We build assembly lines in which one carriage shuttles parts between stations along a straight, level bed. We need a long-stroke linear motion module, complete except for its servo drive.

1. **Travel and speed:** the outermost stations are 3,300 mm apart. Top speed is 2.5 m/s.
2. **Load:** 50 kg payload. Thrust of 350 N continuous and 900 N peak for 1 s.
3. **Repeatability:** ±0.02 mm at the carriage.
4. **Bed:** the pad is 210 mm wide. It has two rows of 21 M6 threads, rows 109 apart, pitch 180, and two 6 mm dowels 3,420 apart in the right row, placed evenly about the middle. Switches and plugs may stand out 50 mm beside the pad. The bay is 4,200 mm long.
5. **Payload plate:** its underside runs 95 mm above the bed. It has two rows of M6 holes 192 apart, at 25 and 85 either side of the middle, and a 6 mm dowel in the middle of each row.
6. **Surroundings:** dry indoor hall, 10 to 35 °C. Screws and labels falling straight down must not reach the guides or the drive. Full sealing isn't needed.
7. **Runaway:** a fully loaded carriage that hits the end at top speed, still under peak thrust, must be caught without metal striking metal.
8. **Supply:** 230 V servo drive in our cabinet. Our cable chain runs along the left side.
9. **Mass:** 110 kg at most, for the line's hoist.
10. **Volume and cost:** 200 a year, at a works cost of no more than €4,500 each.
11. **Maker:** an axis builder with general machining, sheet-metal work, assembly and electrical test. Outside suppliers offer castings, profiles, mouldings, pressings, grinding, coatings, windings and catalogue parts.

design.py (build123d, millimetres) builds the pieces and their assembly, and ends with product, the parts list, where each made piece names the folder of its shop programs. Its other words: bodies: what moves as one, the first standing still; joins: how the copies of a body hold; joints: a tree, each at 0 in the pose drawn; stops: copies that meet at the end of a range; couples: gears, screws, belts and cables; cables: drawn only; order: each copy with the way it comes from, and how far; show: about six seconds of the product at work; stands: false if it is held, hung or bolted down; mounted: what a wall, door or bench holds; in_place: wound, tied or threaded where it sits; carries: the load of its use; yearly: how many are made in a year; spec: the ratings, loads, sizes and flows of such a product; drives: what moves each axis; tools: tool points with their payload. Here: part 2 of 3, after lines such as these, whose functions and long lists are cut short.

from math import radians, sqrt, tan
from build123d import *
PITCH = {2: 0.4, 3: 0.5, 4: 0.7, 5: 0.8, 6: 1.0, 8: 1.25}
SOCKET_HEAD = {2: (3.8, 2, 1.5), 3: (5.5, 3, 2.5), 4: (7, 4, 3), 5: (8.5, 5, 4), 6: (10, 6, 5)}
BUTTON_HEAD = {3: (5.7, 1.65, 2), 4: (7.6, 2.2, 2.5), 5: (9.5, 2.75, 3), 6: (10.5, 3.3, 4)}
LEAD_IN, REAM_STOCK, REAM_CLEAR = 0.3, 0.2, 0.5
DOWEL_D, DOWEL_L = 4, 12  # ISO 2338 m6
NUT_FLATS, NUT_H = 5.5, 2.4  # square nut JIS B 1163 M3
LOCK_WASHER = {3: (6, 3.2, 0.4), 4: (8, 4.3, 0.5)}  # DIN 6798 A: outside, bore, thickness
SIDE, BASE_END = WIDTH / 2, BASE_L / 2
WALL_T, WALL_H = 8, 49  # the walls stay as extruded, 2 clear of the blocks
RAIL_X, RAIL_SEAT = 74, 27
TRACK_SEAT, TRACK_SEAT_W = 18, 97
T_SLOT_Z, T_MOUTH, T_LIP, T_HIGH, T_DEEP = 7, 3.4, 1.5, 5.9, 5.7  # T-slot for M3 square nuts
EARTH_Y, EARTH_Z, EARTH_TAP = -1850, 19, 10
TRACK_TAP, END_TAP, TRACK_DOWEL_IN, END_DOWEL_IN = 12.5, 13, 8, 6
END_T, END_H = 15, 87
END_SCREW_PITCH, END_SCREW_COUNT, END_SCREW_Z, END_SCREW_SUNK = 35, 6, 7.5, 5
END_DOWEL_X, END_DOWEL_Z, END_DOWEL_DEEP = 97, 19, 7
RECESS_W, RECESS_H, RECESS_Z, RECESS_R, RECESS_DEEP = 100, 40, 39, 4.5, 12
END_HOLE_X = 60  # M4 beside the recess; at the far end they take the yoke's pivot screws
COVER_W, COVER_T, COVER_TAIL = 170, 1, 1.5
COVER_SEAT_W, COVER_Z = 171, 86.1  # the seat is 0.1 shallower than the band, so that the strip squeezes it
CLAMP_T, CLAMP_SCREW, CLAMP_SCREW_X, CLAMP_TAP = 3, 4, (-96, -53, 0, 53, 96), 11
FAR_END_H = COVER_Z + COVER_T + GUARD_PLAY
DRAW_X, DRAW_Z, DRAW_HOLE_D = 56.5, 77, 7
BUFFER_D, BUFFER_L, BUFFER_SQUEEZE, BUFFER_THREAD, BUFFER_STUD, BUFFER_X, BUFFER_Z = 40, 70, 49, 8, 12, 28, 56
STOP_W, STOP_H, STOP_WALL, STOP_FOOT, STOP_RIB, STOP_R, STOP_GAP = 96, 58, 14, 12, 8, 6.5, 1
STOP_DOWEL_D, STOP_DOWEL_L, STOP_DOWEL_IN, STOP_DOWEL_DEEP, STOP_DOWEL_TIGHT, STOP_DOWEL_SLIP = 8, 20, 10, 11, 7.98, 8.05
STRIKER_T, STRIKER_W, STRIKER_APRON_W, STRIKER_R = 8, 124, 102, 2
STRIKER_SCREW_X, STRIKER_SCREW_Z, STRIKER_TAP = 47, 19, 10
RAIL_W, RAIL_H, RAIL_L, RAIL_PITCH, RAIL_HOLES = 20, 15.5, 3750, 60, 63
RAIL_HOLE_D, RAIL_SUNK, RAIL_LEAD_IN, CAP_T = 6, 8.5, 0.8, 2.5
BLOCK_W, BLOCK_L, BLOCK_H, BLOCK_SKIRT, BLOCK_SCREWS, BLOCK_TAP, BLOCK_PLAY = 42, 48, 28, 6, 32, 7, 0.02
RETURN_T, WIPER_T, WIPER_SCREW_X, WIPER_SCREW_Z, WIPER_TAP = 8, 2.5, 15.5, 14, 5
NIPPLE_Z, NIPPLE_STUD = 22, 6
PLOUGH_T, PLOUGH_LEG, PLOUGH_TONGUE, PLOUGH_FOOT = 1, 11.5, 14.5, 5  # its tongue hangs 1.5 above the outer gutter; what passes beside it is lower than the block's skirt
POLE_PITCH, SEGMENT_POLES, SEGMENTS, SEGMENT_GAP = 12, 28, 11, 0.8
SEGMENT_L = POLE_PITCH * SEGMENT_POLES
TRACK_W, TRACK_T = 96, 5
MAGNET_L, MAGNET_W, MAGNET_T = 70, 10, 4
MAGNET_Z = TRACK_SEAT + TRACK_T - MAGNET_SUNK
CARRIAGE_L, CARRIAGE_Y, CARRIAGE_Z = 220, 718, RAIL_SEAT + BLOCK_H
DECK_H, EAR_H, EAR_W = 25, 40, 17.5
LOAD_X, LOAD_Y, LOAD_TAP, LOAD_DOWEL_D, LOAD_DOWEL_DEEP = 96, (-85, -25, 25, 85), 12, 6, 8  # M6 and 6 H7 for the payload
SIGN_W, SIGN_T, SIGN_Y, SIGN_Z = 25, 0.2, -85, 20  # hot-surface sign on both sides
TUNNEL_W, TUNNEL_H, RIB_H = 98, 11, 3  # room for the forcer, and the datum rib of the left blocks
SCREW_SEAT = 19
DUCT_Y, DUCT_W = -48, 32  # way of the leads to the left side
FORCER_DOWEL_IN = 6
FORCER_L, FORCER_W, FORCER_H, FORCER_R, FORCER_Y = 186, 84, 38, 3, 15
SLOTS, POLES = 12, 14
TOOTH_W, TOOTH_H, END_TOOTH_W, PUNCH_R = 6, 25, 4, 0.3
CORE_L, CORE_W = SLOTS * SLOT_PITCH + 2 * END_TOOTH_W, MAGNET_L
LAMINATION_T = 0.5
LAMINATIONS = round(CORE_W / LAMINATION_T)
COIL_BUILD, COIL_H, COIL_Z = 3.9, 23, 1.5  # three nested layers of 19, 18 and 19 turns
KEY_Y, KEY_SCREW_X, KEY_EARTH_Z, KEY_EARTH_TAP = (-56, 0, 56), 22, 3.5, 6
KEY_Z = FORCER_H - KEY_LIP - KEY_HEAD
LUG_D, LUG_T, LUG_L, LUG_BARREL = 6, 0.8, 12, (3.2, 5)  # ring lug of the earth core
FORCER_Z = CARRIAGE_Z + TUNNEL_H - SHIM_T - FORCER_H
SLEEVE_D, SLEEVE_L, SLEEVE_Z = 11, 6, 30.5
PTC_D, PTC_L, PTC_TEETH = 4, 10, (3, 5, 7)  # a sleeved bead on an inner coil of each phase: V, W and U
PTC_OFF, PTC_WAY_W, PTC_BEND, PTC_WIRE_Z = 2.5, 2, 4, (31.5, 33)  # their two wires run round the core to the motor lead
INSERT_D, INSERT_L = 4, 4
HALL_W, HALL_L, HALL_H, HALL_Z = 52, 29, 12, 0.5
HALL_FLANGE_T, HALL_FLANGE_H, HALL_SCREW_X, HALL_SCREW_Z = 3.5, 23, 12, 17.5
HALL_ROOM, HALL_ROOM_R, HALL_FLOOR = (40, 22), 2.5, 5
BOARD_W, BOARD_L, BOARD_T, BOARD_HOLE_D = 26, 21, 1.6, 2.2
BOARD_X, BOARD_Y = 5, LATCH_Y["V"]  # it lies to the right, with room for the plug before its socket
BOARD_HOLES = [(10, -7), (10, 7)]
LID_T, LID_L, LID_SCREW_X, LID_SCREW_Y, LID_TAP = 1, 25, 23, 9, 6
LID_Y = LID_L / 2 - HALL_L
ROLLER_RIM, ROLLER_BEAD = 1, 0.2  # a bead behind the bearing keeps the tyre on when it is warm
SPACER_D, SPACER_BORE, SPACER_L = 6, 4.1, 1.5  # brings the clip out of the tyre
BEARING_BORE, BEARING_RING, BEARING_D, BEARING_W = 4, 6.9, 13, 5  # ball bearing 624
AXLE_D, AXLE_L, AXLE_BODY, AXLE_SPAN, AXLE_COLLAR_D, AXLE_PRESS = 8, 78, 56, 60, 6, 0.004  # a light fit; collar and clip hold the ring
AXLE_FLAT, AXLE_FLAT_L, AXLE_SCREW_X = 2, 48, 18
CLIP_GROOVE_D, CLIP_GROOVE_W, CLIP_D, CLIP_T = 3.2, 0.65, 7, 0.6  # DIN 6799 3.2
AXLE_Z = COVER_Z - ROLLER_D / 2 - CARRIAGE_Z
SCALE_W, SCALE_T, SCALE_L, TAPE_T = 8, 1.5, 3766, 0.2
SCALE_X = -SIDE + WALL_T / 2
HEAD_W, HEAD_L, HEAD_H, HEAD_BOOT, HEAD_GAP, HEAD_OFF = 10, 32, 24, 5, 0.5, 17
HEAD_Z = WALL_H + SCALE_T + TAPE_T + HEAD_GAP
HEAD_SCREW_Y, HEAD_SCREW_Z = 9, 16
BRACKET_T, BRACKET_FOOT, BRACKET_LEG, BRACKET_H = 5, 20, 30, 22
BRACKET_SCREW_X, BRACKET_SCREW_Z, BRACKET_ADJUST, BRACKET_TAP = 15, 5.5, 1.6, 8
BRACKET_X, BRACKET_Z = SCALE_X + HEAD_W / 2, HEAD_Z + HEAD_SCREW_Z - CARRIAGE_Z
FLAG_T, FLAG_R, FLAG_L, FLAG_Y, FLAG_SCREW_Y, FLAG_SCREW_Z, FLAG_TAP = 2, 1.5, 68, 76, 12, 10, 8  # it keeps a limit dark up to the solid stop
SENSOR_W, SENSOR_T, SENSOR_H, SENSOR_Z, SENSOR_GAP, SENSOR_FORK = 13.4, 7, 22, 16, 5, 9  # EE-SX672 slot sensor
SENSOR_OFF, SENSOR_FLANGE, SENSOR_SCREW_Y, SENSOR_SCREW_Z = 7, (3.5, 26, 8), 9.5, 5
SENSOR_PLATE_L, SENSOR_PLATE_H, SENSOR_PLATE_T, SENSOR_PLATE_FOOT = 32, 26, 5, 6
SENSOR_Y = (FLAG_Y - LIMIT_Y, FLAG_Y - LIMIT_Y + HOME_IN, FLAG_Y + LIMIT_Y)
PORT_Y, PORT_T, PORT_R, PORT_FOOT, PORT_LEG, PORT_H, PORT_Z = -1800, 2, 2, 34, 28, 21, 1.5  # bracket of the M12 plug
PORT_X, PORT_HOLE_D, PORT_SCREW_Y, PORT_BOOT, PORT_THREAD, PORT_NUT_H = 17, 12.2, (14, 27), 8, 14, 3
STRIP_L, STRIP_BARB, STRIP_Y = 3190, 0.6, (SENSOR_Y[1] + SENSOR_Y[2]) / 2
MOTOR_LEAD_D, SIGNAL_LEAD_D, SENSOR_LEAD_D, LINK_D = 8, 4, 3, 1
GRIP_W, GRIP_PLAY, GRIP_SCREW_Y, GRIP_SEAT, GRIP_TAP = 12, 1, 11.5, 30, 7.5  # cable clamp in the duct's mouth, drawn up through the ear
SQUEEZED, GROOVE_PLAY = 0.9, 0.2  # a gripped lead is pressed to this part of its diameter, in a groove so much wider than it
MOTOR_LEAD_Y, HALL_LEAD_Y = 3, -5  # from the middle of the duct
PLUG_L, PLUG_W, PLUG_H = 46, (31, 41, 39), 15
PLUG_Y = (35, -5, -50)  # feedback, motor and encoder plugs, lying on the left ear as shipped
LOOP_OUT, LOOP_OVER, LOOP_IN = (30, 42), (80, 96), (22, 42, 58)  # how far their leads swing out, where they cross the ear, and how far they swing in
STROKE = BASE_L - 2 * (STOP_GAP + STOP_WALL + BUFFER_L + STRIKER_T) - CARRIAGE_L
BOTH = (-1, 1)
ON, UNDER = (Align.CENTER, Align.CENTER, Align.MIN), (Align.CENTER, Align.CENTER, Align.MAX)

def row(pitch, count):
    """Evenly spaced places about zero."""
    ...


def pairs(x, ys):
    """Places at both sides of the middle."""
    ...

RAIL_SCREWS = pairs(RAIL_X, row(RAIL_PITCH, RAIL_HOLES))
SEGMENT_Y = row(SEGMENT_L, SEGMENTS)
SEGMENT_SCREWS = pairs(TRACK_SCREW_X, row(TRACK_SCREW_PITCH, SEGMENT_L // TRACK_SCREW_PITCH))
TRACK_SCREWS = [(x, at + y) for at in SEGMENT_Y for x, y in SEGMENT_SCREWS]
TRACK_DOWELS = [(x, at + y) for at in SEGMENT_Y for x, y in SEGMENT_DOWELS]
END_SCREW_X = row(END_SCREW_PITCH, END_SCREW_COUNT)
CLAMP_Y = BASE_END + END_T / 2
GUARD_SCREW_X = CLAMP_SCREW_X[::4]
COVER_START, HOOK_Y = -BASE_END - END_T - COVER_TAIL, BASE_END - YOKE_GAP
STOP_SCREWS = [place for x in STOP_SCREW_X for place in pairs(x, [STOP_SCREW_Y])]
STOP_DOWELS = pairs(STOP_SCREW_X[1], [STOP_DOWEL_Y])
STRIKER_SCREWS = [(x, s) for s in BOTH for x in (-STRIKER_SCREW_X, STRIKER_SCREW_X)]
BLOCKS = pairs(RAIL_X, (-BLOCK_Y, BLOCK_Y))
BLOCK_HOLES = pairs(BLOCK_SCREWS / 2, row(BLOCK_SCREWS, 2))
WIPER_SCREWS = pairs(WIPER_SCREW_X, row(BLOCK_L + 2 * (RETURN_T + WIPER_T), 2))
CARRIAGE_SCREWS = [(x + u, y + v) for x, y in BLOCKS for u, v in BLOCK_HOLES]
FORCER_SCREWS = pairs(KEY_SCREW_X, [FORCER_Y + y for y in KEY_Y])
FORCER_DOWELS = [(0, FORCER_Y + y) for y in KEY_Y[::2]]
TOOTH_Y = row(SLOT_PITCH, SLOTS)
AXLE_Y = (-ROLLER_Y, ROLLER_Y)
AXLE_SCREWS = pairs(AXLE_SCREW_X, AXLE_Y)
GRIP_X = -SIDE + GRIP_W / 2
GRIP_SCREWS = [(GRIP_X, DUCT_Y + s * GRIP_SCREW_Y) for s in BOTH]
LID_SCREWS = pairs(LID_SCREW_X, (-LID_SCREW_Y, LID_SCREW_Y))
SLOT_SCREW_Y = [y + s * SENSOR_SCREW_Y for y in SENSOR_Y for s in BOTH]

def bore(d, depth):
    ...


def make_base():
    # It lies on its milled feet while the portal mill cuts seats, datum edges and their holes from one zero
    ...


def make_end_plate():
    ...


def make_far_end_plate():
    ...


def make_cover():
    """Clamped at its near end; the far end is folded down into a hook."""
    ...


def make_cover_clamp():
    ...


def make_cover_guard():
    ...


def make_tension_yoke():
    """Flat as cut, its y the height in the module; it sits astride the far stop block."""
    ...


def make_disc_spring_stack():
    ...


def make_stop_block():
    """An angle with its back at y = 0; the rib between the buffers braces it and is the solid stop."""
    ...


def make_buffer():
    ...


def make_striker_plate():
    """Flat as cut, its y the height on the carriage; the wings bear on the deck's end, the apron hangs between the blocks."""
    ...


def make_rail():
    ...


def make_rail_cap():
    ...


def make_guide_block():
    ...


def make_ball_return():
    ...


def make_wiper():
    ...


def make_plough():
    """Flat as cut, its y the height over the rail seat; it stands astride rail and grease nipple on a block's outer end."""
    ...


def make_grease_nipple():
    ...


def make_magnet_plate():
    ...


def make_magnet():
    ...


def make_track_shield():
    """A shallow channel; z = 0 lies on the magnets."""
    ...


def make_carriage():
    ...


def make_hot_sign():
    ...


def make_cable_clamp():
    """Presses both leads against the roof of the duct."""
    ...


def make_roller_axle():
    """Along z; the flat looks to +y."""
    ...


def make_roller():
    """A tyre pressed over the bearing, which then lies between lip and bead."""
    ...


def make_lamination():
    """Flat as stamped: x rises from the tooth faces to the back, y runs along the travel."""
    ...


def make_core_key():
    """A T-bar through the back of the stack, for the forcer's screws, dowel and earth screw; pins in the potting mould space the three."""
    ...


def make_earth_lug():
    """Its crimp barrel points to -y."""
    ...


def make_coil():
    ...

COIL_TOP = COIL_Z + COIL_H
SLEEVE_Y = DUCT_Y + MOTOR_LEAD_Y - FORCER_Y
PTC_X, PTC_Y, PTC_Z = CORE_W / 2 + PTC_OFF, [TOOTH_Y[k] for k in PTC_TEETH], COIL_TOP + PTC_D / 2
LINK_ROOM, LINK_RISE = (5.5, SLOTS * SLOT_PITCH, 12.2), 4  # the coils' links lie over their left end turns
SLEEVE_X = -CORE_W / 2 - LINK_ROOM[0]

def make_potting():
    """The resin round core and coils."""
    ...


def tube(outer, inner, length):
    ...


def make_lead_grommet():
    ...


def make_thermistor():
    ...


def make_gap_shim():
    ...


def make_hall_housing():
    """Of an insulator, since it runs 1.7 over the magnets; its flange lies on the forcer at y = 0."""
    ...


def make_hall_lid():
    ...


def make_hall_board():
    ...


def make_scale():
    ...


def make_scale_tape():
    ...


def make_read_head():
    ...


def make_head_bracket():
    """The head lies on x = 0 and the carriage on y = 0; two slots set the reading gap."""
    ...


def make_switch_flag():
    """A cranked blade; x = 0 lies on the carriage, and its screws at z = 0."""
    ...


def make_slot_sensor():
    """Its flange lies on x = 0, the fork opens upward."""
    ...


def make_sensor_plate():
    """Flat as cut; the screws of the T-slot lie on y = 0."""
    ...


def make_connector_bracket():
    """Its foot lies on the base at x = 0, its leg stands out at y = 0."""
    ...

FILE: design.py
def make_switch_connector():
    """A-coded M12 plug: its collar lies behind the panel at z = 0, its thread points to -z."""
    with BuildPart() as plug:
        with BuildSketch():
            RegularPolygon(7.5, 6, major_radius=False)
        extrude(amount=3)
        Cylinder(5.5, PORT_BOOT, align=ON)
        Cylinder(6, PORT_THREAD, align=UNDER)
        with Locations((0, 0, -PORT_THREAD)):
            Cylinder(4.2, 8, align=ON, mode=Mode.SUBTRACT)
            with Locations((4, 0, 0)):
                Box(1.2, 1.2, 8, align=ON)
            with Locations((0, 0, 2)):
                with PolarLocations(2.6, 8, 22.5):
                    Cylinder(0.4, 6, align=ON)
    return plug.part


def make_slot_strip():
    """Keeps the far switch's lead in the T-slot."""
    with BuildPart() as strip:
        with BuildSketch(Plane.XZ):
            half = [(0, T_MOUTH / 2), (-T_LIP, T_MOUTH / 2), (-T_LIP, T_MOUTH / 2 + STRIP_BARB), (-T_LIP - 1, T_MOUTH / 2 - LEAD_IN)]
            Polygon(*half, *[(x, -z) for x, z in half[::-1]], align=None)
        extrude(amount=STRIP_L / 2, both=True)
    return strip.part


def d_sub(width, pins):
    """A D-sub plug in its metal hood, lying flat; the lead enters at +x."""
    with BuildPart() as plug:
        with BuildSketch():
            half = [(6 - PLUG_L / 2, width / 2), (4, width / 2), (PLUG_L / 2, 6)]
            Polygon(*[(x, -y) for x, y in half], *half[::-1], align=None)
        extrude(amount=PLUG_H)
        chamfer(plug.edges(), 1)
        mouth = Plane((-PLUG_L / 2, 0, PLUG_H / 2), x_dir=(0, 1, 0), z_dir=(1, 0, 0))
        with BuildSketch(mouth) as shell:
            Trapezoid(width - 12, 9, 80)
            fillet(shell.vertices(), 2)
            offset(amount=-0.5, mode=Mode.SUBTRACT)
            with Locations(*[(x, -1.4) for x in row(2.77, pins // 2 + 1)], *[(x, 1.4) for x in row(2.77, pins // 2)]):
                Circle(0.5)
            with Locations(*pairs(width / 2 - 3, [0])):
                Circle(1.4)
        extrude(amount=6)
    return plug.part


def make_feedback_plug():
    return d_sub(PLUG_W[0], 9)


def make_encoder_plug():
    return d_sub(PLUG_W[2], 15)


def make_motor_plug():
    """Six shrouded contacts, the first one square as a key: U, V, W, earth and the thermistors' pair; the lead enters at +x."""
    with BuildPart() as plug:
        with Locations((5, 0, 0)):
            Box(PLUG_L - 10, PLUG_W[1], PLUG_H, align=ON)
        chamfer(plug.edges().filter_by(Axis.Z).group_by(Axis.X)[-1], 8)
        contacts = [(x, 0) for x in row(6.35, 6)]
        with BuildSketch(Plane((-PLUG_L / 2, 0, PLUG_H / 2), x_dir=(0, 1, 0), z_dir=(1, 0, 0))):
            with Locations(contacts[0]):
                Rectangle(5.4, 5.4)
            with Locations(*contacts[1:]):
                Circle(2.7)
            with Locations(*contacts):
                Circle(1.8, mode=Mode.SUBTRACT)
        extrude(amount=10)
    return plug.part


# Standard parts
def shank(size, length):
    Cylinder(size / 2, length - 0.12 * size, align=UNDER)
    with Locations((0, 0, -length)):
        Cone(0.38 * size, size / 2, 0.12 * size, align=ON)


def make_socket_screw(size, length):
    d, high, key = SOCKET_HEAD[size]
    with BuildPart() as screw:
        Cylinder(d / 2, high, align=ON)
        chamfer(screw.edges().sort_by(Axis.Z)[-1], size / 10)
        shank(size, length)
        with BuildSketch(Plane.XY.offset(high)):
            RegularPolygon(key / 2, 6, major_radius=False)
        extrude(amount=-0.55 * high, mode=Mode.SUBTRACT)
    return screw.part


def make_button_screw(size, length):
    d, high, key = BUTTON_HEAD[size]
    with BuildPart() as screw:
        with BuildSketch(Plane.XZ):
            with BuildLine():
                rim = Polyline((0.63 * key, high), (0, high), (0, 0), (d / 2, 0), (d / 2, 0.15 * high))
                RadiusArc(rim @ 1, rim @ 0, -d / 2)
            make_face()
        revolve(axis=Axis.Z)
        shank(size, length)
        with BuildSketch(Plane.XY.offset(high)):
            RegularPolygon(key / 2, 6, major_radius=False)
        extrude(amount=-0.6 * high, mode=Mode.SUBTRACT)
    return screw.part


def make_nut(size, flats, high):
    with BuildPart() as nut:
        with BuildSketch():
            RegularPolygon(flats / 2, 6, major_radius=False)
            Circle(size / 2, mode=Mode.SUBTRACT)
        extrude(amount=high)
        corner = flats / sqrt(3)
        with BuildSketch(Plane.XZ):
            Polygon((0, 0), (0.48 * flats, 0), (corner + 0.1, 0.45), (corner + 0.1, high - 0.45), (0.48 * flats, high), (0, high), align=None)
        revolve(axis=Axis.Z, mode=Mode.INTERSECT)
    return nut.part


def make_slot_nut():
    with BuildPart() as nut:
        Box(NUT_FLATS, NUT_FLATS, NUT_H, align=ON)
        chamfer(nut.edges().filter_by(Plane.XY), LEAD_IN)
        with Locations((0, 0, NUT_H)):
            bore(3, NUT_H)
    return nut.part


def make_lock_washer(size):
    return tube(*LOCK_WASHER[size])


def make_bearing_inner_ring():
    return tube(BEARING_RING, BEARING_BORE, BEARING_W)


def make_bearing_outer_ring():
    return tube(BEARING_D, BEARING_RING, BEARING_W)


def make_bearing_spacer():
    return tube(SPACER_D, SPACER_BORE, SPACER_L)


def make_dowel(d=DOWEL_D, length=DOWEL_L):
    with BuildPart() as pin:
        Cylinder(d / 2, length, align=ON)
        chamfer(pin.edges().filter_by(GeomType.CIRCLE), d / 10)
    return pin.part


def make_insert():
    with BuildPart() as insert:
        Cylinder(INSERT_D / 2, INSERT_L, align=UNDER)
        bore(3, INSERT_L)
    return insert.part


def make_e_clip():
    with BuildPart() as clip:
        with BuildSketch():
            Circle(CLIP_D / 2)
            Circle(CLIP_GROOVE_D / 2, mode=Mode.SUBTRACT)
            Rectangle(CLIP_D, 0.85 * CLIP_GROOVE_D, align=(Align.MIN, Align.CENTER), mode=Mode.SUBTRACT)
        extrude(amount=CLIP_T)
    return clip.part


# Places of the sub-assemblies, and the turns that point a piece's z along the module's axes
TO_RIGHT, TO_LEFT = Plane.YZ.location, Plane.ZY.location
TO_NEAR, TO_FAR, TO_FLOOR = Rot(90, 0, 0), Rot(-90, 0, 0), Rot(180, 0, 0)
ENDS = [Rot(0, 0, turn) * Pos(0, -BASE_END, 0) for turn in (0, 180)]
AT_STOPS = [end * Pos(0, STOP_GAP, TRACK_SEAT) for end in ENDS]
AT_CARRIAGE = Pos(0, CARRIAGE_Y, CARRIAGE_Z)
AT_FORCER = Pos(0, CARRIAGE_Y + FORCER_Y, FORCER_Z)
AT_EARTH = AT_FORCER * Pos(-CORE_W / 2, 0, KEY_Z + KEY_EARTH_Z) * TO_LEFT
AT_LUG = AT_EARTH * Pos(0, 0, LOCK_WASHER[3][2])
AT_HALL = AT_FORCER * Pos(0, -FORCER_L / 2, HALL_Z)
AT_BRACKET = AT_CARRIAGE * Pos(BRACKET_X, CARRIAGE_L / 2, BRACKET_Z)
AT_HEAD = Pos(SCALE_X, CARRIAGE_Y + CARRIAGE_L / 2 + HEAD_OFF, HEAD_Z)
AT_PORT = Pos(SIDE, PORT_Y, PORT_Z)
AT_BLOCKS = [Pos(x, CARRIAGE_Y + y, RAIL_SEAT) * Rot(0, 0, 0 if y > 0 else 180) for x, y in BLOCKS]
AT_ROLLERS = [AT_CARRIAGE * Pos(s * AXLE_SPAN / 2, y, AXLE_Z) * Rot(0, s * 90, 0) for y in AXLE_Y for s in BOTH]
AT_PLUGS = [AT_CARRIAGE * Pos(-LOAD_X, y, EAR_H) for y in PLUG_Y]

if __name__ == "__main__":
    stop_block, stop_dowel, buffer, striker_plate = make_stop_block(), make_dowel(STOP_DOWEL_D, STOP_DOWEL_L), make_buffer(), make_striker_plate()
    disc_spring_stack, thermistor, plough, hot_sign = make_disc_spring_stack(), make_thermistor(), make_plough(), make_hot_sign()
    rail, rail_cap, guide_block, ball_return, wiper, nipple = make_rail(), make_rail_cap(), make_guide_block(), make_ball_return(), make_wiper(), make_grease_nipple()
    magnet_plate, magnet, track_shield = make_magnet_plate(), make_magnet(), make_track_shield()
    lamination, core_key, coil, insert = make_lamination(), make_core_key(), make_coil(), make_insert()
    axle, roller, spacer, e_clip = make_roller_axle(), make_roller(), make_bearing_spacer(), make_e_clip()
    inner_ring, outer_ring = make_bearing_inner_ring(), make_bearing_outer_ring()
    sensor, sensor_plate, slot_nut, dowel = make_slot_sensor(), make_sensor_plate(), make_slot_nut(), make_dowel()
    m2x6, m2x14, m3x8, m3x10, m3x12, m3x14, m3x25, m4x8, m5x16, m5x20, m5x25, m6x25 = (
        make_socket_screw(*size) for size in ((2, 6), (2, 14), (3, 8), (3, 10), (3, 12), (3, 14), (3, 25), (4, 8), (5, 16), (5, 20), (5, 25), (6, 25)))
    button_m3x6, button_m3x8, button_m3x10, button_m4x8, button_m4x12, button_m5x16, button_m6x30 = (
        make_button_screw(*size) for size in ((3, 6), (3, 8), (3, 10), (4, 8), (4, 12), (5, 16), (6, 30)))

    assembly = Compound(children=[
        Location() * make_base(),  # Base-1
        *[Pos(s * RAIL_X, 0, RAIL_SEAT) * rail for s in BOTH],  # Rail
        *[Pos(x, y, RAIL_SEAT + RAIL_H - RAIL_SUNK) * m5x16 for x, y in RAIL_SCREWS],  # Rail screw
        *[Pos(x, y, RAIL_SEAT + RAIL_H) * rail_cap for x, y in RAIL_SCREWS],  # Rail cap
        *[Pos(x, y, TRACK_SEAT - TRACK_DOWEL_IN) * dowel for x, y in TRACK_DOWELS],  # Track dowel
        *[Pos(0, y, TRACK_SEAT) * magnet_plate for y in SEGMENT_Y],  # Magnet plate
        *[Pos(0, y, MAGNET_Z) * magnet for y in row(POLE_PITCH, SEGMENTS * SEGMENT_POLES)],  # Magnet
        *[Pos(0, y, MAGNET_Z + MAGNET_T) * track_shield for y in SEGMENT_Y],  # Track shield
        *[Pos(x, y, TRACK_SEAT + TRACK_T) * button_m5x16 for x, y in TRACK_SCREWS],  # Track screw
        Pos(SCALE_X, 0, WALL_H) * make_scale(),  # Encoder scale-1
        Pos(SCALE_X, 0, WALL_H + SCALE_T) * make_scale_tape(),  # Scale tape-1
        ENDS[0] * make_end_plate(),  # End plate-1
        ENDS[1] * make_far_end_plate(),  # Far end plate-1
        *[end * Pos(s * END_DOWEL_X, END_DOWEL_IN, END_DOWEL_Z) * TO_NEAR * dowel for end in ENDS for s in BOTH],  # End dowel
        *[end * Pos(x, END_SCREW_SUNK - END_T, END_SCREW_Z) * TO_NEAR * m5x20 for end in ENDS for x in END_SCREW_X],  # End screw
        *[at * stop_block for at in AT_STOPS],  # Stop block
        *[at * Pos(x, y, -STOP_DOWEL_IN) * stop_dowel for at in AT_STOPS for x, y in STOP_DOWELS],  # Stop dowel
        *[at * Pos(x, y, STOP_FOOT) * m6x25 for at in AT_STOPS for x, y in STOP_SCREWS],  # Stop screw
        *[at * Pos(s * BUFFER_X, STOP_WALL, BUFFER_Z - TRACK_SEAT) * TO_FAR * buffer for at in AT_STOPS for s in BOTH],  # Buffer
        Pos(0, 0, COVER_Z) * make_cover(),  # Cover-1
        Pos(0, -CLAMP_Y, COVER_Z + COVER_T) * make_cover_clamp(),  # Cover clamp-1
        *[Pos(x, -CLAMP_Y, COVER_Z + COVER_T + CLAMP_T) * button_m4x12 for x in CLAMP_SCREW_X],  # Cover screw
        Pos(0, CLAMP_Y, FAR_END_H) * make_cover_guard(),  # Cover guard-1
        *[Pos(x, CLAMP_Y, FAR_END_H + CLAMP_T) * button_m4x12 for x in GUARD_SCREW_X],  # Guard screw
        Pos(0, HOOK_Y, 0) * TO_NEAR * make_tension_yoke(),  # Tension yoke-1
        *[Pos(s * END_HOLE_X, BASE_END, RECESS_Z) * TO_NEAR * m4x8 for s in BOTH],  # Pivot screw
        *[Pos(s * DRAW_X, BASE_END + END_T, DRAW_Z) * TO_NEAR * disc_spring_stack for s in BOTH],  # Disc spring stack
        *[Pos(s * DRAW_X, BASE_END + END_T, DRAW_Z) * TO_FAR * button_m6x30 for s in BOTH],  # Draw screw
        *[Pos(SIDE, y, T_SLOT_Z) * TO_RIGHT * sensor_plate for y in SENSOR_Y],  # Sensor plate
        *[Pos(SIDE + SENSOR_PLATE_T, y, T_SLOT_Z) * TO_RIGHT * button_m3x10 for y in SLOT_SCREW_Y],  # Sensor plate screw
        *[Pos(SIDE + SENSOR_PLATE_T, y, SENSOR_Z) * sensor for y in SENSOR_Y],  # Slot sensor
        *[Pos(SIDE + SENSOR_PLATE_T + SENSOR_FLANGE[0], y, SENSOR_Z + SENSOR_SCREW_Z) * TO_RIGHT * button_m3x8 for y in SLOT_SCREW_Y],  # Sensor screw
        *[Pos(SIDE - T_LIP - NUT_H, y, T_SLOT_Z) * TO_RIGHT * slot_nut for y in [PORT_Y + v for v in PORT_SCREW_Y] + SLOT_SCREW_Y],  # Slot nut
        AT_PORT * make_connector_bracket(),  # Connector bracket-1
        *[Pos(SIDE + PORT_T, PORT_Y + y, T_SLOT_Z) * TO_RIGHT * button_m3x6 for y in PORT_SCREW_Y],  # Connector bracket screw
        AT_PORT * Pos(PORT_X, PORT_T, PORT_H / 2) * TO_FAR * make_switch_connector(),  # Switch connector-1
        AT_PORT * Pos(PORT_X, 0, PORT_H / 2) * TO_NEAR * make_nut(12, 15, PORT_NUT_H),  # Connector nut-1
        Pos(SIDE, STRIP_Y, T_SLOT_Z) * make_slot_strip(),  # Slot strip-1
        Pos(SIDE, EARTH_Y, EARTH_Z) * TO_RIGHT * make_lock_washer(4),  # Base earth lock washer-1
        Pos(SIDE + LOCK_WASHER[4][2], EARTH_Y, EARTH_Z) * TO_RIGHT * button_m4x8,  # Base earth screw-1
        AT_CARRIAGE * make_carriage(),  # Carriage-1
        *[AT_CARRIAGE * Rot(0, 0, turn) * Pos(0, -CARRIAGE_L / 2, 0) * TO_NEAR * striker_plate for turn in (0, 180)],  # Striker plate
        *[AT_CARRIAGE * Pos(x, s * (CARRIAGE_L / 2 + STRIKER_T), STRIKER_SCREW_Z) * Rot(-s * 90, 0, 0) * button_m5x16 for x, s in STRIKER_SCREWS],  # Striker screw
        *[at * guide_block for at in AT_BLOCKS],  # Guide block
        *[at * Pos(0, s * (BLOCK_L + RETURN_T) / 2, 0) * ball_return for at in AT_BLOCKS for s in BOTH],  # Ball return
        *[at * Pos(0, s * (BLOCK_L / 2 + RETURN_T + WIPER_T / 2), 0) * wiper for at in AT_BLOCKS for s in BOTH],  # Wiper
        *[at * Pos(0, BLOCK_L / 2 + RETURN_T + WIPER_T + PLOUGH_T, 0) * TO_NEAR * plough for at in AT_BLOCKS],  # Plough
        *[at * Pos(x, y + PLOUGH_T * (y > 0), WIPER_SCREW_Z) * (TO_FAR if y > 0 else TO_NEAR) * m2x14 for at in AT_BLOCKS for x, y in WIPER_SCREWS],  # Wiper screw
        *[at * Pos(0, BLOCK_L / 2 + RETURN_T + WIPER_T, NIPPLE_Z) * TO_FAR * nipple for at in AT_BLOCKS],  # Grease nipple
        *[AT_CARRIAGE * Pos(x, y, SCREW_SEAT) * m5x25 for x, y in CARRIAGE_SCREWS],  # Block screw
        *[AT_FORCER * Pos(x + LAMINATION_T / 2, 0, 0) * Rot(0, -90, 0) * lamination for x in row(LAMINATION_T, LAMINATIONS)],  # Lamination
        *[AT_FORCER * Pos(0, y, KEY_Z) * core_key for y in KEY_Y],  # Core key
        *[AT_FORCER * Pos(0, y, COIL_Z) * coil for y in TOOTH_Y],  # Coil
        AT_EARTH * make_lock_washer(3),  # Forcer earth lock washer-1
        AT_LUG * make_earth_lug(),  # Earth lug-1
        AT_LUG * Pos(0, 0, LUG_T) * button_m3x6,  # Forcer earth screw-1
        AT_FORCER * make_potting(),  # Potting-1
        *[AT_FORCER * Pos(PTC_X, y + PTC_L / 2, PTC_Z) * TO_NEAR * thermistor for y in PTC_Y],  # Thermistor
        AT_FORCER * Pos(SLEEVE_X, SLEEVE_Y, SLEEVE_Z) * TO_LEFT * make_lead_grommet(),  # Lead grommet-1
        AT_FORCER * Pos(0, 0, FORCER_H) * make_gap_shim(),  # Gap shim-1
        *[AT_CARRIAGE * Pos(x, y, TUNNEL_H + FORCER_DOWEL_IN - DOWEL_L) * dowel for x, y in FORCER_DOWELS],  # Forcer dowel
        *[AT_CARRIAGE * Pos(x, y, SCREW_SEAT) * m5x16 for x, y in FORCER_SCREWS],  # Forcer screw
        *[AT_HALL * Pos(s * HALL_SCREW_X, 0, HALL_SCREW_Z) * TO_NEAR * insert for s in BOTH],  # Insert
        AT_HALL * make_hall_housing(),  # Hall housing-1
        *[AT_HALL * Pos(s * HALL_SCREW_X, -HALL_FLANGE_T, HALL_SCREW_Z) * TO_NEAR * m3x8 for s in BOTH],  # Hall screw
        AT_HALL * Pos(BOARD_X, BOARD_Y, HALL_FLOOR) * make_hall_board(),  # Hall board-1
        *[AT_HALL * Pos(BOARD_X + x, BOARD_Y + y, HALL_FLOOR + BOARD_T) * m2x6 for x, y in BOARD_HOLES],  # Board screw
        AT_HALL * Pos(0, LID_Y, HALL_H) * make_hall_lid(),  # Hall lid-1
        *[AT_HALL * Pos(x, LID_Y + y, HALL_H + LID_T) * m2x6 for x, y in LID_SCREWS],  # Lid screw
        AT_CARRIAGE * Pos(GRIP_X, DUCT_Y, 0) * make_cable_clamp(),  # Cable clamp-1
        *[AT_CARRIAGE * Pos(x, y, GRIP_SEAT) * m3x25 for x, y in GRIP_SCREWS],  # Cable clamp screw
        *[AT_CARRIAGE * Pos(0, y, AXLE_Z) * TO_RIGHT * axle for y in AXLE_Y],  # Roller axle
        *[AT_CARRIAGE * Pos(x, y, AXLE_Z + AXLE_FLAT) * m3x12 for x, y in AXLE_SCREWS],  # Axle screw
        *[at * inner_ring for at in AT_ROLLERS],  # Bearing inner ring
        *[at * outer_ring for at in AT_ROLLERS],  # Bearing outer ring
        *[at * Pos(0, 0, BEARING_W + ROLLER_RIM) * TO_FLOOR * roller for at in AT_ROLLERS],  # Roller
        *[at * Pos(0, 0, BEARING_W) * spacer for at in AT_ROLLERS],  # Bearing spacer
        *[at * Pos(0, 0, BEARING_W + SPACER_L) * e_clip for at in AT_ROLLERS],  # E-clip
        AT_BRACKET * make_head_bracket(),  # Head bracket-1
        *[AT_BRACKET * Pos(BRACKET_SCREW_X, BRACKET_T, s * BRACKET_SCREW_Z) * TO_FAR * m3x10 for s in BOTH],  # Head bracket screw
        AT_HEAD * make_read_head(),  # Encoder read head-1
        *[AT_HEAD * Pos(-HEAD_W / 2, s * HEAD_SCREW_Y, HEAD_SCREW_Z) * TO_LEFT * m3x14 for s in BOTH],  # Read head screw
        AT_CARRIAGE * Pos(SIDE, FLAG_Y, FLAG_SCREW_Z) * make_switch_flag(),  # Switch flag-1
        *[AT_CARRIAGE * Pos(SIDE + FLAG_T, FLAG_Y + s * FLAG_SCREW_Y, FLAG_SCREW_Z) * TO_RIGHT * button_m3x8 for s in BOTH],  # Flag screw
        *[AT_CARRIAGE * Pos(s * SIDE, SIGN_Y, SIGN_Z) * turn * hot_sign for s, turn in ((-1, TO_LEFT), (1, TO_RIGHT))],  # Hot surface sign
        AT_PLUGS[0] * make_feedback_plug(),  # Feedback plug-1
        AT_PLUGS[1] * make_motor_plug(),  # Motor plug-1
        AT_PLUGS[2] * make_encoder_plug(),  # Encoder plug-1
    ])


def copies(name, count, first=1):
    return [f"{name}-{k}" for k in range(first, first + count)]


def spot(at, x=0.0, y=0.0, z=0.0):
    """A point of a sub-assembly in the module's frame."""
    return [round(v, 3) for v in (at * Pos(x, y, z)).position]


def put(names, way, travel):
    return {"put": [names] if isinstance(names, str) else names, "from": way, "travel": travel}


def made(folder, material, finish):
    return {"folder": folder, "material": material, "finish": finish}


def thread(male, d, pitch, start, end):
    return {"male": male, "d": d, "pitch": pitch, "from": start, "to": end}


def lead(d, body, points, finish="black rubber"):
    return {"d": d, "finish": finish, "through": [[body, point, way] for point, way in points]}


LEFT, RIGHT, NEAR, FAR, DOWN, UP = [-1, 0, 0], [1, 0, 0], [0, -1, 0], [0, 1, 0], [0, 0, -1], [0, 0, 1]
BLACK, MATT = "#19191b anodised aluminium", "#3d3b41 anodised aluminium"
PAINTED, PAINTED_MATT = "#19191b paint", "#3d3b41 matt paint"  # base and cover are longer than the anodising bath
BLACK_ZINC = "#242427 zinc steel"  # a dry coat, to which the magnets' glue holds
BALL_BLOCK = "linear guide ball block EGH20CA, light preload"
TRAVEL = [-STROKE / 2 - CARRIAGE_Y, STROKE / 2 - CARRIAGE_Y]
MOVING = [copy for name, count in {
    "Carriage": 1, "Striker plate": 2, "Striker screw": 4, "Guide block": 4, "Ball return": 8, "Wiper": 8, "Wiper screw": 16, "Grease nipple": 4, "Plough": 4, "Hot surface sign": 2, "Block screw": 16,
    "Lamination": LAMINATIONS, "Core key": 3, "Forcer earth lock washer": 1, "Earth lug": 1, "Forcer earth screw": 1,
    "Coil": SLOTS, "Potting": 1, "Thermistor": 3, "Lead grommet": 1, "Gap shim": 1, "Forcer dowel": 2, "Forcer screw": 6, "Insert": 2,
    "Hall housing": 1, "Hall screw": 2, "Hall board": 1, "Board screw": 2, "Hall lid": 1, "Lid screw": 4, "Cable clamp": 1, "Cable clamp screw": 2,
    "Roller axle": 2, "Axle screw": 4, "Bearing inner ring": 4, "Bearing spacer": 4, "E-clip": 4, "Head bracket": 1, "Head bracket screw": 2, "Encoder read head": 1,
    "Read head screw": 2, "Switch flag": 1, "Flag screw": 2, "Feedback plug": 1, "Motor plug": 1, "Encoder plug": 1}.items() for copy in copies(name, count)]
ROLLING = copies("Roller", 4) + copies("Bearing outer ring", 4)
BARE_FROM = 8  # this segment and those beyond it are laid after the carriage


def onto_ear(over, plug):
    """A lead's last turn: across the left ear at y = over, round above the cover and back into its plug."""
    z, entry = EAR_H + PLUG_H / 2, PLUG_L / 2 - LOAD_X
    return [(spot(AT_CARRIAGE, entry, over, z), RIGHT),
            (spot(AT_CARRIAGE, entry + LOOP_IN[plug], (over + PLUG_Y[plug]) / 2, z), NEAR),
            (spot(AT_CARRIAGE, entry, PLUG_Y[plug], z), LEFT)]


def out_of_duct(y, d, plug):
    """A lead's way through the clamp, and in a loop up the carriage's left side."""
    z = TUNNEL_H - d * SQUEEZED / 2
    return [(spot(AT_CARRIAGE, GRIP_W + 2 - SIDE, DUCT_Y + y, z), LEFT), (spot(AT_CARRIAGE, -SIDE - 1, DUCT_Y + y, z), LEFT),
            (spot(AT_CARRIAGE, -SIDE - LOOP_OUT[plug], (DUCT_Y + LOOP_OVER[plug]) / 2, EAR_H / 2), [0, 1, 0.35]),
            (spot(AT_CARRIAGE, -SIDE, LOOP_OVER[plug], EAR_H + PLUG_H / 2), RIGHT), *onto_ear(LOOP_OVER[plug], plug)]


def coil_end(tooth, side, lane):
    """Where a coil's wire leaves its left end turn; each phase has a lane."""
    return spot(AT_FORCER, -CORE_W / 2 - (0.7 + 1.2 * lane) * LINK_D, TOOTH_Y[tooth] + side * TOOTH_W / 2, COIL_TOP)


def link(a, b):
    """A sleeved wire from one coil's end to another's further along."""
    top = [[a[0], a[1] + LINK_RISE, a[2] + LINK_RISE], [b[0], b[1] - LINK_RISE, b[2] + LINK_RISE]]
    return lead(LINK_D, "carriage", [(a, UP), *[(p, FAR) for p in top[:1 + (top[0] != top[1])]], (b, DOWN)], "copper")


def winding():
    """Star winding U u v V W w u U V v w W, small letters wound left-handed: each phase runs through two pairs of coils to the star point."""
    wires = []
    for phase in range(3):
        teeth = [2 * phase + k for k in (0, 1, 6, 7)]
        start = coil_end(teeth[0], -1, phase)
        way = 1 if TOOTH_Y[teeth[0]] > SLEEVE_Y else -1
        entry = spot(AT_FORCER, SLEEVE_X - 2, SLEEVE_Y - 1, SLEEVE_Z + phase - 2)
        run = [[start[0], entry[1] + way * (LINK_RISE + 1), entry[2]], [start[0], start[1] - way * LINK_RISE, start[2] + LINK_RISE]]
        run = run if way * (run[1][1] - run[0][1]) > LINK_RISE else run[1:]
        wires.append(lead(LINK_D, "carriage", [(entry, RIGHT), *[(p, [0, way, 0]) for p in run], (start, DOWN)], "copper"))
        wires += [link(coil_end(a, 1, phase), coil_end(b, -1, phase)) for a, b in zip(teeth, teeth[1:])]
    star = [coil_end(7 + 2 * phase, 1, phase) for phase in range(3)]
    return wires + [link(a, b) for a, b in zip(star, star[1:])]


def thermistor_wires():
    """The three beads in series, and both ends of the chain round the core's near end to the motor lead."""
    end, corner = -CORE_L / 2 - PTC_OFF, PTC_X - PTC_BEND
    near, far = ([(PTC_X, y + s * PTC_L / 2, PTC_Z) for y in PTC_Y] for s in BOTH)

    def home(z):
        return [((PTC_X, end + PTC_BEND, z), NEAR), ((corner, end, z), LEFT), ((-corner, end, z), LEFT), ((-PTC_X, end + PTC_BEND, z), FAR),
                ((-PTC_X, SLEEVE_Y - 2 - PTC_BEND, z), FAR), ((-PTC_X - PTC_BEND, SLEEVE_Y - 2, z), LEFT)]

    runs = [[(near[0], NEAR), *home(PTC_WIRE_Z[0])], *[[(a, FAR), (b, FAR)] for a, b in zip(far, near[1:])],
            [(far[-1], FAR), ((*far[-1][:2], PTC_WIRE_Z[1]), NEAR), *home(PTC_WIRE_Z[1])]]
    return [lead(LINK_D, "carriage", [(spot(AT_FORCER, *point), way) for point, way in run], "blue plastic") for run in runs]


def sensor_lead(k):
    """From a slot sensor's foot to the back of the M12 plug; the far one lies in the T-slot behind its strip."""
    x, y, bend = SIDE + SENSOR_PLATE_T + SENSOR_OFF, SENSOR_Y[k], SENSOR_Z - T_SLOT_Z + 1
    lane, slot = x + k * (SENSOR_LEAD_D + 0.5), SIDE - T_DEEP + SENSOR_LEAD_D / 2 + 0.1
    run = [[x, y - bend, T_SLOT_Z - 1]]
    if k == 2:
        run += [[x, y - 25, T_SLOT_Z], [slot, STRIP_Y + STRIP_L / 2 + 5, T_SLOT_Z], [slot, STRIP_Y - STRIP_L / 2 - 5, T_SLOT_Z], [lane, SENSOR_Y[1] + 20, T_SLOT_Z]]
    if k:
        run += [[lane, SENSOR_Y[0] + 15, T_SLOT_Z], [lane, SENSOR_Y[0] - 20, T_SLOT_Z]]
    run += [spot(AT_PORT, PORT_X + (k - 1) * SENSOR_LEAD_D, PORT_T + PORT_BOOT, PORT_H / 2)]
    return lead(SENSOR_LEAD_D, "frame", [([x, y, SENSOR_Z], DOWN), *[(p, NEAR) for p in run]])


def block_steps(k):
    """The plough goes over the grease nipple onto the block's outer end, and the outer wiper screws hold it."""
    screws, out = copies("Wiper screw", 4, 4 * k - 3), NEAR if k % 2 else FAR
    return [{"group": f"block {k}", "steps": [{"put": [f"Guide block-{k}", *copies("Ball return", 2, 2 * k - 1), *copies("Wiper", 2, 2 * k - 1), *screws[::2], f"Grease nipple-{k}"]},
                                              put(f"Plough-{k}", out, 20), put(screws[1::2], out, 30)]},
            put(f"@block {k}", FAR, BASE_END - CARRIAGE_Y + CARRIAGE_L)]

def segment_steps(k):
    """The magnets are bonded into their seats, north and south in turn. For the last segments the carriage is run onto the laid track."""
    screws = len(SEGMENT_SCREWS)
    clear = {"aside": {copy: [0, -2 * SEGMENT_L, 0] for copy in MOVING + ROLLING}} if k >= BARE_FROM else {}
    return [{"group": f"segment {k}", "steps": [{"put": [f"Magnet plate-{k}"]}, put(copies("Magnet", SEGMENT_POLES, (k - 1) * SEGMENT_POLES + 1), UP, 20),
                                                put(f"Track shield-{k}", UP, 20)]},
            {**put(f"@segment {k}", UP, 60), **clear}, {**put(copies("Track screw", screws, (k - 1) * screws + 1), UP, 60), **clear}]


def roller_steps(k):
    ends = ((2 * k - 1, LEFT), (2 * k, RIGHT))
    return [*[{"group": f"roller {n}", "steps": [{"put": [f"Bearing inner ring-{n}", f"Bearing outer ring-{n}"]}, put(f"Roller-{n}", [-v for v in way], 15)]} for n, way in ends],
            {"group": f"axle {k}", "steps": [{"put": [f"Roller axle-{k}"]}, *[put(f"@roller {n}", way, 20) for n, way in ends],
                                             *[put(f"Bearing spacer-{n}", way, 10) for n, way in ends],
                                             put(f"E-clip-{2 * k - 1}", DOWN, 15), put(f"E-clip-{2 * k}", UP, 15)]}]


def end_steps(k, plate, out, inward):
    return [put(copies("Stop dowel", 2, 2 * k - 1), UP, 60), put(f"Stop block-{k}", UP, 70), put(copies("Stop screw", 4, 4 * k - 3), UP, 80),
            put(copies("Buffer", 2, 2 * k - 1), inward, 40), put(copies("End dowel", 2, 2 * k - 1), out, 20),
            put(plate, out, 40), put(copies("End screw", END_SCREW_COUNT, END_SCREW_COUNT * (k - 1) + 1), out, 40)]


product = {
    "name": "Linear motor track module 210 x 3800",
    "yearly": 200,
    "pieces": {
        "Base": made("base", "aluminium 6063-T6", PAINTED),
        "End plate": made("end_plate", "aluminium 6061-T6", BLACK),
        "Far end plate": made("far_end_plate", "aluminium 6061-T6", BLACK),
        "Cover": made("cover", "aluminium 5052-H32", PAINTED_MATT),
        "Cover clamp": made("cover_clamp", "aluminium 5052-H32", MATT),
        "Cover guard": made("cover_guard", "aluminium 5052-H32", MATT),
        "Tension yoke": made("tension_yoke", "structural steel S355", "blackened steel"),
        "Stop block": made("stop_block", "aluminium 6061-T6", BLACK),
        "Striker plate": made("striker_plate", "structural steel S355", "blackened steel"),
        "Magnet plate": made("magnet_plate", "mild steel S235", BLACK_ZINC),
        "Track shield": made("track_shield", "stainless steel 304", "stainless steel"),
        "Carriage": made("carriage", "aluminium 6061-T6", BLACK),
        "Cable clamp": made("cable_clamp", "aluminium 6061-T6", BLACK),
        "Roller axle": made("roller_axle", "stainless steel 303", "stainless steel"),
        "Roller": made("roller", "acetal (POM)", "white plastic"),
        "Lamination": made("lamination", "electrical steel M400-50A", "steel"),
        "Core key": made("core_key", "steel C45", "zinc steel"),
        "Gap shim": made("gap_shim", "brass C260", "brass"),
        "Hall housing": made("hall_housing", "phenolic laminate", "black plastic"),
        "Hall lid": made("hall_lid", "aluminium 5052-H32", BLACK),
        "Hall board": made("hall_board", "FR4", "green plastic"),
        "Head bracket": made("head_bracket", "aluminium 6061-T6", BLACK),
        "Switch flag": made("switch_flag", "steel DC01", "blackened steel"),
        "Plough": made("plough", "steel DC01", "blackened steel"),
        "Sensor plate": made("sensor_plate", "mild steel S235", "blackened steel"),
        "Connector bracket": made("connector_bracket", "mild steel S235", "blackened steel"),
        "Rail": {"bought": "linear guide profile rail EGR20R x 3750, hardened and ground", "material": "bearing steel 100Cr6", "finish": "steel", "grams": 7800},
        "Rail cap": {"bought": "rail bolt cap C5", "material": "acetal (POM)", "finish": "#14774a plastic", "grams": 0.2},
        "Guide block": {"bought": BALL_BLOCK, "material": "bearing steel 100Cr6", "finish": "steel", "grams": 218,
                        "threads": [thread(False, 5, PITCH[5], [x, y, BLOCK_H], [x, y, BLOCK_H - BLOCK_TAP]) for x, y in BLOCK_HOLES]
                        + [thread(False, 2, PITCH[2], [x, s * BLOCK_L / 2, WIPER_SCREW_Z], [x, s * (BLOCK_L / 2 - WIPER_TAP), WIPER_SCREW_Z]) for x, s in pairs(WIPER_SCREW_X, BOTH)]},
        "Ball return": {"bought": BALL_BLOCK, "material": "acetal (POM)", "finish": "#123c2a plastic", "grams": 7,
                        "threads": [thread(False, 6, 0.75, [0, RETURN_T / 2, NIPPLE_Z], [0, -RETURN_T / 2, NIPPLE_Z])]},
        "Wiper": {"bought": BALL_BLOCK, "material": "rubber NBR", "finish": "#a01c1c plastic", "grams": 2.5},
        "Grease nipple": {"bought": BALL_BLOCK, "material": "steel", "finish": "zinc steel", "grams": 4,
                          "threads": [thread(True, 6, 0.75, [0, 0, 0], [0, 0, -NIPPLE_STUD])]},
        "Wiper screw": {"bought": BALL_BLOCK, "material": "steel", "finish": "blackened steel", "grams": 0.5, "threads": [thread(True, 2, PITCH[2], [0, 0, 0], [0, 0, -14])]},
        "Magnet": {"bought": "block magnet NdFeB N48H 70 x 10 x 4, nickel-plated", "material": "NdFeB", "finish": "nickel", "grams": 21},
        "Coil": {"bought": "enamelled copper wire 1.12, class H: motor winding of 56 turns, wrapped in aramid paper", "material": "copper", "finish": "copper", "grams": 82},
        "Potting": {"bought": "thermally conductive epoxy potting resin, class F", "material": "epoxy resin", "finish": "black plastic", "grams": 150},
        "Thermistor": {"bought": "PTC thermistor 120 C, DIN 44081, double-sleeved for reinforced insulation, tested at 4 kV", "material": "ceramic",
                       "finish": "blue plastic", "grams": 0.3},
        "Lead grommet": {"bought": "cable grommet sleeve 8 x 11 x 6", "material": "rubber CR", "finish": "black rubber", "grams": 0.3},
        "Encoder scale": {"bought": "self-adhesive magnetic scale 8 x 1.5, 2 mm poles", "material": "ferrite on steel", "finish": "dark grey plastic", "grams": 190},
        "Scale tape": {"bought": "self-adhesive stainless cover tape 8 x 0.2", "material": "stainless steel 304", "finish": "chrome", "grams": 48},
        "Encoder read head": {"bought": "magnetic linear encoder read head, 1 um, RS-422, 5 V 0.1 A", "material": "zinc", "finish": "nickel", "grams": 35},
        "Slot sensor": {"bought": "photoelectric slot sensor EE-SX672-WR, 24 V 35 mA", "material": "PBT", "finish": "black plastic", "grams": 4},
        "Switch connector": {"bought": "M12 panel plug, 8 pins, A-coded, 30 V 2 A", "material": "brass", "finish": "nickel", "grams": 14,
                             "threads": [thread(True, 12, 1, [0, 0, 0], [0, 0, -PORT_THREAD])]},
        "Connector nut": {"bought": "panel nut M12x1, 15 across flats", "material": "brass", "finish": "nickel", "grams": 2,
                          "threads": [thread(False, 12, 1, [0, 0, 0], [0, 0, PORT_NUT_H])]},
        "Slot strip": {"bought": "slot cover strip for a 3.4 slot", "material": "rubber EPDM", "finish": "black rubber", "grams": 32},
        "Buffer": {"bought": "cellular polyurethane buffer 40 x 70 with M8 x 12 stud, 140 J and 7 kN at 49 mm", "material": "polyurethane foam",
                   "finish": "black rubber", "grams": 70, "threads": [thread(True, BUFFER_THREAD, PITCH[BUFFER_THREAD], [0, 0, 0], [0, 0, -BUFFER_STUD])]},
        "Motor plug": {"bought": "keyed power plug, 6 poles at 6.35, 600 V 15 A, with strain relief", "material": "PA6 V0", "finish": "white plastic", "grams": 20},
        "Feedback plug": {"bought": "D-sub 9 plug with metal hood", "material": "zinc", "finish": "chrome", "grams": 32},
        "Encoder plug": {"bought": "D-sub 15 plug with metal hood", "material": "zinc", "finish": "chrome", "grams": 40},
        "Hot surface sign": {"bought": "self-adhesive hot-surface warning sign ISO 7010 W017, 25 x 25", "material": "polyester", "finish": "#f2c011 plastic", "grams": 0.2},
        "Bearing inner ring": {"bought": "BEARING 624"},
        "Bearing outer ring": {"bought": "BEARING 624"},
        "Bearing spacer": {"bought": "spacer ring, bore 4.1, 6 outside, 1.5 long", "material": "stainless steel 304", "finish": "stainless steel", "grams": 0.18},
        "E-clip": {"bought": "DIN6799 3.2"},
        "Disc spring stack": {"bought": "disc springs DIN 2093 A 12.5, 15 in series, free length 15, 590 N at 12", "material": "spring steel",
                              "finish": "blackened steel", "grams": 7.6},
        "Stop dowel": {"bought": "ISO2338 8x20"},
        "Insert": {"bought": "INSERT M3x4"},
        "Slot nut": {"bought": "square nut M3, JIS B 1163", "material": "steel", "finish": "zinc steel", "grams": 0.45,
                     "threads": [thread(False, 3, PITCH[3], [0, 0, 0], [0, 0, NUT_H])]},
        "Base earth lock washer": {"bought": "serrated lock washer DIN 6798 A 4.3", "material": "spring steel", "finish": "zinc steel", "grams": 0.14},
        "Forcer earth lock washer": {"bought": "serrated lock washer DIN 6798 A 3.2", "material": "spring steel", "finish": "zinc steel", "grams": 0.06},
        "Earth lug": {"bought": "crimp ring lug DIN 46234 3-1", "material": "copper", "finish": "tin", "grams": 0.6},
        **{name: {"bought": "ISO2338 4x12"} for name in ("Track dowel", "End dowel", "Forcer dowel")},
        **{name: {"bought": size, "finish": "zinc steel"} for name, size in {
            "Rail screw": "ISO4762 M5x16", "Track screw": "ISO7380 M5x16", "End screw": "ISO4762 M5x20", "Cover screw": "ISO7380 M4x12",
            "Guard screw": "ISO7380 M4x12", "Pivot screw": "ISO4762 M4x8", "Draw screw": "ISO7380 M6x30", "Stop screw": "ISO4762 M6x25",
            "Striker screw": "ISO7380 M5x16", "Sensor plate screw": "ISO7380 M3x10", "Sensor screw": "ISO7380 M3x8",
            "Connector bracket screw": "ISO7380 M3x6", "Base earth screw": "ISO7380 M4x8", "Forcer earth screw": "ISO7380 M3x6",
            "Block screw": "ISO4762 M5x25", "Forcer screw": "ISO4762 M5x16",
            "Hall screw": "ISO4762 M3x8", "Board screw": "ISO4762 M2x6", "Lid screw": "ISO4762 M2x6", "Cable clamp screw": "ISO4762 M3x25",
            "Axle screw": "ISO4762 M3x12", "Head bracket screw": "ISO4762 M3x10", "Read head screw": "ISO4762 M3x14", "Flag screw": "ISO7380 M3x8"}.items()},
    },
    "bodies": {
        "frame": ["Base-1"],
        "carriage": MOVING,
        **{f"roller {k}": [f"Roller-{k}", f"Bearing outer ring-{k}"] for k in range(1, 5)},
    },
    "joins": [
        *[[pin, "Base-1", "press"] for pin in copies("Track dowel", len(TRACK_DOWELS)) + copies("End dowel", 4)],
        *[[pin, "Carriage-1", "press"] for pin in copies("Forcer dowel", 2)],
        *[[cap, f"Rail-{k // RAIL_HOLES + 1}", "press"] for k, cap in enumerate(copies("Rail cap", len(RAIL_SCREWS)))],
        *[[pole, f"Magnet plate-{k // SEGMENT_POLES + 1}", "glue"] for k, pole in enumerate(copies("Magnet", SEGMENTS * SEGMENT_POLES))],
        *[[f"Track shield-{k // SEGMENT_POLES + 1}", pole, "glue"] for k, pole in enumerate(copies("Magnet", SEGMENTS * SEGMENT_POLES))],
        ["Encoder scale-1", "Base-1", "glue"], ["Scale tape-1", "Encoder scale-1", "glue"], ["Slot strip-1", "Base-1", "snap"],
        *[[sign, "Carriage-1", "glue"] for sign in copies("Hot surface sign", 2)],
        *[[f"Lamination-{k + 1}", f"Lamination-{k}", "glue"] for k in range(1, LAMINATIONS)],
        *[[name, "Potting-1", "glue"] for name in ["Lamination-1", f"Lamination-{LAMINATIONS}", *copies("Core key", 3), *copies("Coil", SLOTS),
                                                  *copies("Insert", 2), *copies("Thermistor", 3), "Lead grommet-1"]],
        *[[f"Bearing inner ring-{k}", f"Roller axle-{(k + 1) // 2}", "press"] for k in range(1, 5)],
        *[[f"Bearing outer ring-{k}", f"Roller-{k}", "press"] for k in range(1, 5)],
        # The plugs lie on the ear only as shipped; at work they hang in the host's cable chain
        *[[f"{name} plug-1", "Carriage-1", "rests"] for name in ("Feedback", "Motor", "Encoder")],
    ],
    "joints": [
        {"name": "travel", "type": "slide", "on": "frame", "moves": "carriage", "at": spot(AT_CARRIAGE), "axis": FAR, "range": TRAVEL},
        *[{"name": f"roller {k}", "type": "hinge", "on": "carriage", "moves": f"roller {k}", "at": spot(at, z=BEARING_W / 2), "axis": RIGHT} for k, at in enumerate(AT_ROLLERS, 1)],
    ],
    "stops": [{"joint": "travel", "at": TRAVEL[0], "between": ["Striker plate-1", "Buffer-1"]},
              {"joint": "travel", "at": TRAVEL[1], "between": ["Striker plate-2", "Buffer-3"]}],
    # The cover stands still and the rollers run along under it, so they turn the other way than wheels that feed a strip
    "couples": [{"follows": f"roller {k}", "drive": "travel", "between": ["Cover-1", f"Roller-{k}"], "friction": True} for k in range(1, 5)],
    # Direct drive, 58.5 N/A and 0.64 ohm a phase (0.88 hot): 350 N at 6 A makes 95 W, which warms the bare carriage by about 50 K in still air;
    # 84 V of back EMF at 2.5 m/s; 900 N at 18.5 A, as the teeth begin to saturate, and on 230 V up to about 2.57 m/s
    "drives": [{"joint": "travel", "by": ["Magnet-216", "Coil-7"], "rated": 350, "peak": 900, "speed": 2500, "brake": False}],
    "tools": [{"on": "Carriage-1", "at": spot(AT_CARRIAGE, z=EAR_H), "payload_kg": 50}],
    # Supplies, all from the servo drive's cabinet, which is left out; the host's cable chain plugs onto the carriage's three leads:
    #   motor, 3 x 230 V, 6 A, 18.5 A for 1 s: drive output U V W PE, 6-pole plug (15 A), screened 4 x 0.75 mm2, coils in star; PE to the core and carriage;
    #     the 10 A mains breaker and the current limit are the drive's
    #   thermistors, one in each phase, in series: drive's isolated PTC input, the same plug, a 600 V pair of 0.14 mm2 in the motor lead; they trip at 120 C
    #   5 V, 15 mA: drive's commutation input, D-sub 9, screened 5 x 0.08 mm2 (AWG 28), latching JST GH plug in J1 of the Hall board
    #   5 V, 0.1 A: drive's encoder input, D-sub 15, screened 8 x 0.08 mm2, read head
    #   24 V, 0.11 A: drive's limit and home inputs, M12 plug on the base, 4 x 0.14 mm2 to each slot sensor; the limits are closed while lit
    #   stop button, on the host: two channels into the drive's safe stop 1, which brakes the full load within 0.3 m and cuts the force (safe torque off)
    #     after 0.3 s; the base is earthed at its M4 screw; no brake and no fan: if the mains fail, the carriage runs out or into the buffers
    # The slots are open: the host guards the travel
    "cables": [
        lead(MOTOR_LEAD_D, "carriage", [(spot(AT_FORCER, SLEEVE_X, SLEEVE_Y, SLEEVE_Z), LEFT), (spot(AT_FORCER, SLEEVE_X - SLEEVE_L, SLEEVE_Y, SLEEVE_Z), LEFT),
                                        *out_of_duct(MOTOR_LEAD_Y, MOTOR_LEAD_D, 1)]),
        lead(SIGNAL_LEAD_D, "carriage", [(spot(AT_HALL, BOARD_X - BOARD_W / 2, BOARD_Y, HALL_FLOOR + BOARD_T + (SIGNAL_LEAD_D + GROOVE_PLAY) / 2), LEFT),
                                         (spot(AT_HALL, -HALL_ROOM[0] / 2, BOARD_Y, HALL_H - SIGNAL_LEAD_D * SQUEEZED / 2), LEFT),
                                         (spot(AT_HALL, -HALL_W / 2 - 5, BOARD_Y, HALL_H - SIGNAL_LEAD_D * SQUEEZED / 2), LEFT),
                                         (spot(AT_HALL, -(FORCER_W + TUNNEL_W) / 4, -1, 19), [0, 1, 0.9]),
                                         (spot(AT_CARRIAGE, -(FORCER_W + TUNNEL_W) / 4 - 0.5, DUCT_Y - 19, 3), [-0.15, 1, 0.6]),
                                         (spot(AT_CARRIAGE, -TUNNEL_W / 2 - 14, DUCT_Y + HALL_LEAD_Y, TUNNEL_H - 2.5), LEFT),
                                         *out_of_duct(HALL_LEAD_Y, SIGNAL_LEAD_D, 0)]),
        lead(SIGNAL_LEAD_D, "carriage", [(spot(AT_HEAD, z=HEAD_H + HEAD_BOOT), UP), *onto_ear(CARRIAGE_L / 2 + HEAD_OFF, 2)]),
        lead(LINK_D, "carriage", [(spot(AT_FORCER, SLEEVE_X - 1, SLEEVE_Y + 1, SLEEVE_Z + 2), RIGHT),
                                  (spot(AT_LUG, 0, SLEEVE_Y + 6, (LUG_BARREL[0] + LUG_T) / 2), FAR),
                                  (spot(AT_LUG, 0, LUG_BARREL[1] - LUG_L, (LUG_BARREL[0] + LUG_T) / 2), FAR)], "#7fb61e plastic"),
        *winding(),
        *thermistor_wires(),
        *[sensor_lead(k) for k in range(3)],
    ],
    "order": [
        {"put": ["Base-1"]},
        put(copies("Track dowel", len(TRACK_DOWELS)), UP, 60),
        # Each rail is pressed against its own datum edge while it is screwed down
        put("Rail-1", UP, 40), put(copies("Rail screw", RAIL_HOLES), UP, 50),
        put("Rail-2", UP, 40), put(copies("Rail screw", RAIL_HOLES, RAIL_HOLES + 1), UP, 50),
        put(copies("Rail cap", len(RAIL_SCREWS)), UP, 20),
        *[step for k in range(1, BARE_FROM) for step in segment_steps(k)],
        put("Encoder scale-1", UP, 20), put("Scale tape-1", UP, 20),
        # The feedback lead is plugged into the board before the lid goes on
        {"group": "hall module", "steps": [{"put": ["Hall housing-1"]}, put("Hall board-1", UP, 30), put(copies("Board screw", 2), UP, 30),
                                           put("Hall lid-1", UP, 30), put(copies("Lid screw", 4), UP, 30)]},
        {"group": "forcer", "steps": [{"put": ["Lamination-1"]}, *[put(sheet, RIGHT, 5) for sheet in copies("Lamination", LAMINATIONS - 1, 2)],
                                      put(copies("Core key", 3), RIGHT, 80), *[put(wound, DOWN, 30) for wound in copies("Coil", SLOTS)],
                                      put(copies("Thermistor", 3), UP, 20),
                                      put("Forcer earth lock washer-1", LEFT, 15), put("Earth lug-1", LEFT, 15), put("Forcer earth screw-1", LEFT, 15),
                                      {"put": ["Potting-1"], "in_place": "poured"}, put("Lead grommet-1", LEFT, 15), put(copies("Insert", 2), NEAR, 15),
                                      put("@hall module", NEAR, 20), put(copies("Hall screw", 2), NEAR, 50)]},
        *roller_steps(1), *roller_steps(2),
        {"group": "carriage", "steps": [{"put": ["Carriage-1"]}, put(copies("Forcer dowel", 2), DOWN, 30), put("Gap shim-1", DOWN, 30), put("@forcer", DOWN, 40),
                                        put(copies("Forcer screw", 6), UP, 50), put("Cable clamp-1", DOWN, 60), put(copies("Cable clamp screw", 2), UP, 60),
                                        put("Striker plate-1", NEAR, 20), put(copies("Striker screw", 2), NEAR, 30),
                                        put("Striker plate-2", FAR, 20), put(copies("Striker screw", 2, 3), FAR, 30),
                                        put("@axle 1", UP, 40), put("@axle 2", UP, 40), put(copies("Axle screw", 4), UP, 40)]},
        # The blocks, each with its plough already under the outer wiper screws, slide from their transport mandrels onto the rails one by one. The carriage is lowered onto them where no magnet lies yet,
        # its rib against the left pair; the right pair is tightened last, where its rail puts it
        *[step for k in range(1, 5) for step in block_steps(k)],
        put("@carriage", UP, 80), put(copies("Block screw", 8), UP, 60), put(copies("Block screw", 8, 9), UP, 60),
        *[step for k in range(BARE_FROM, SEGMENTS + 1) for step in segment_steps(k)],
        put("Head bracket-1", UP, 50), put(copies("Head bracket screw", 2), FAR, 50), put("Encoder read head-1", LEFT, 30), put(copies("Read head screw", 2), LEFT, 30),
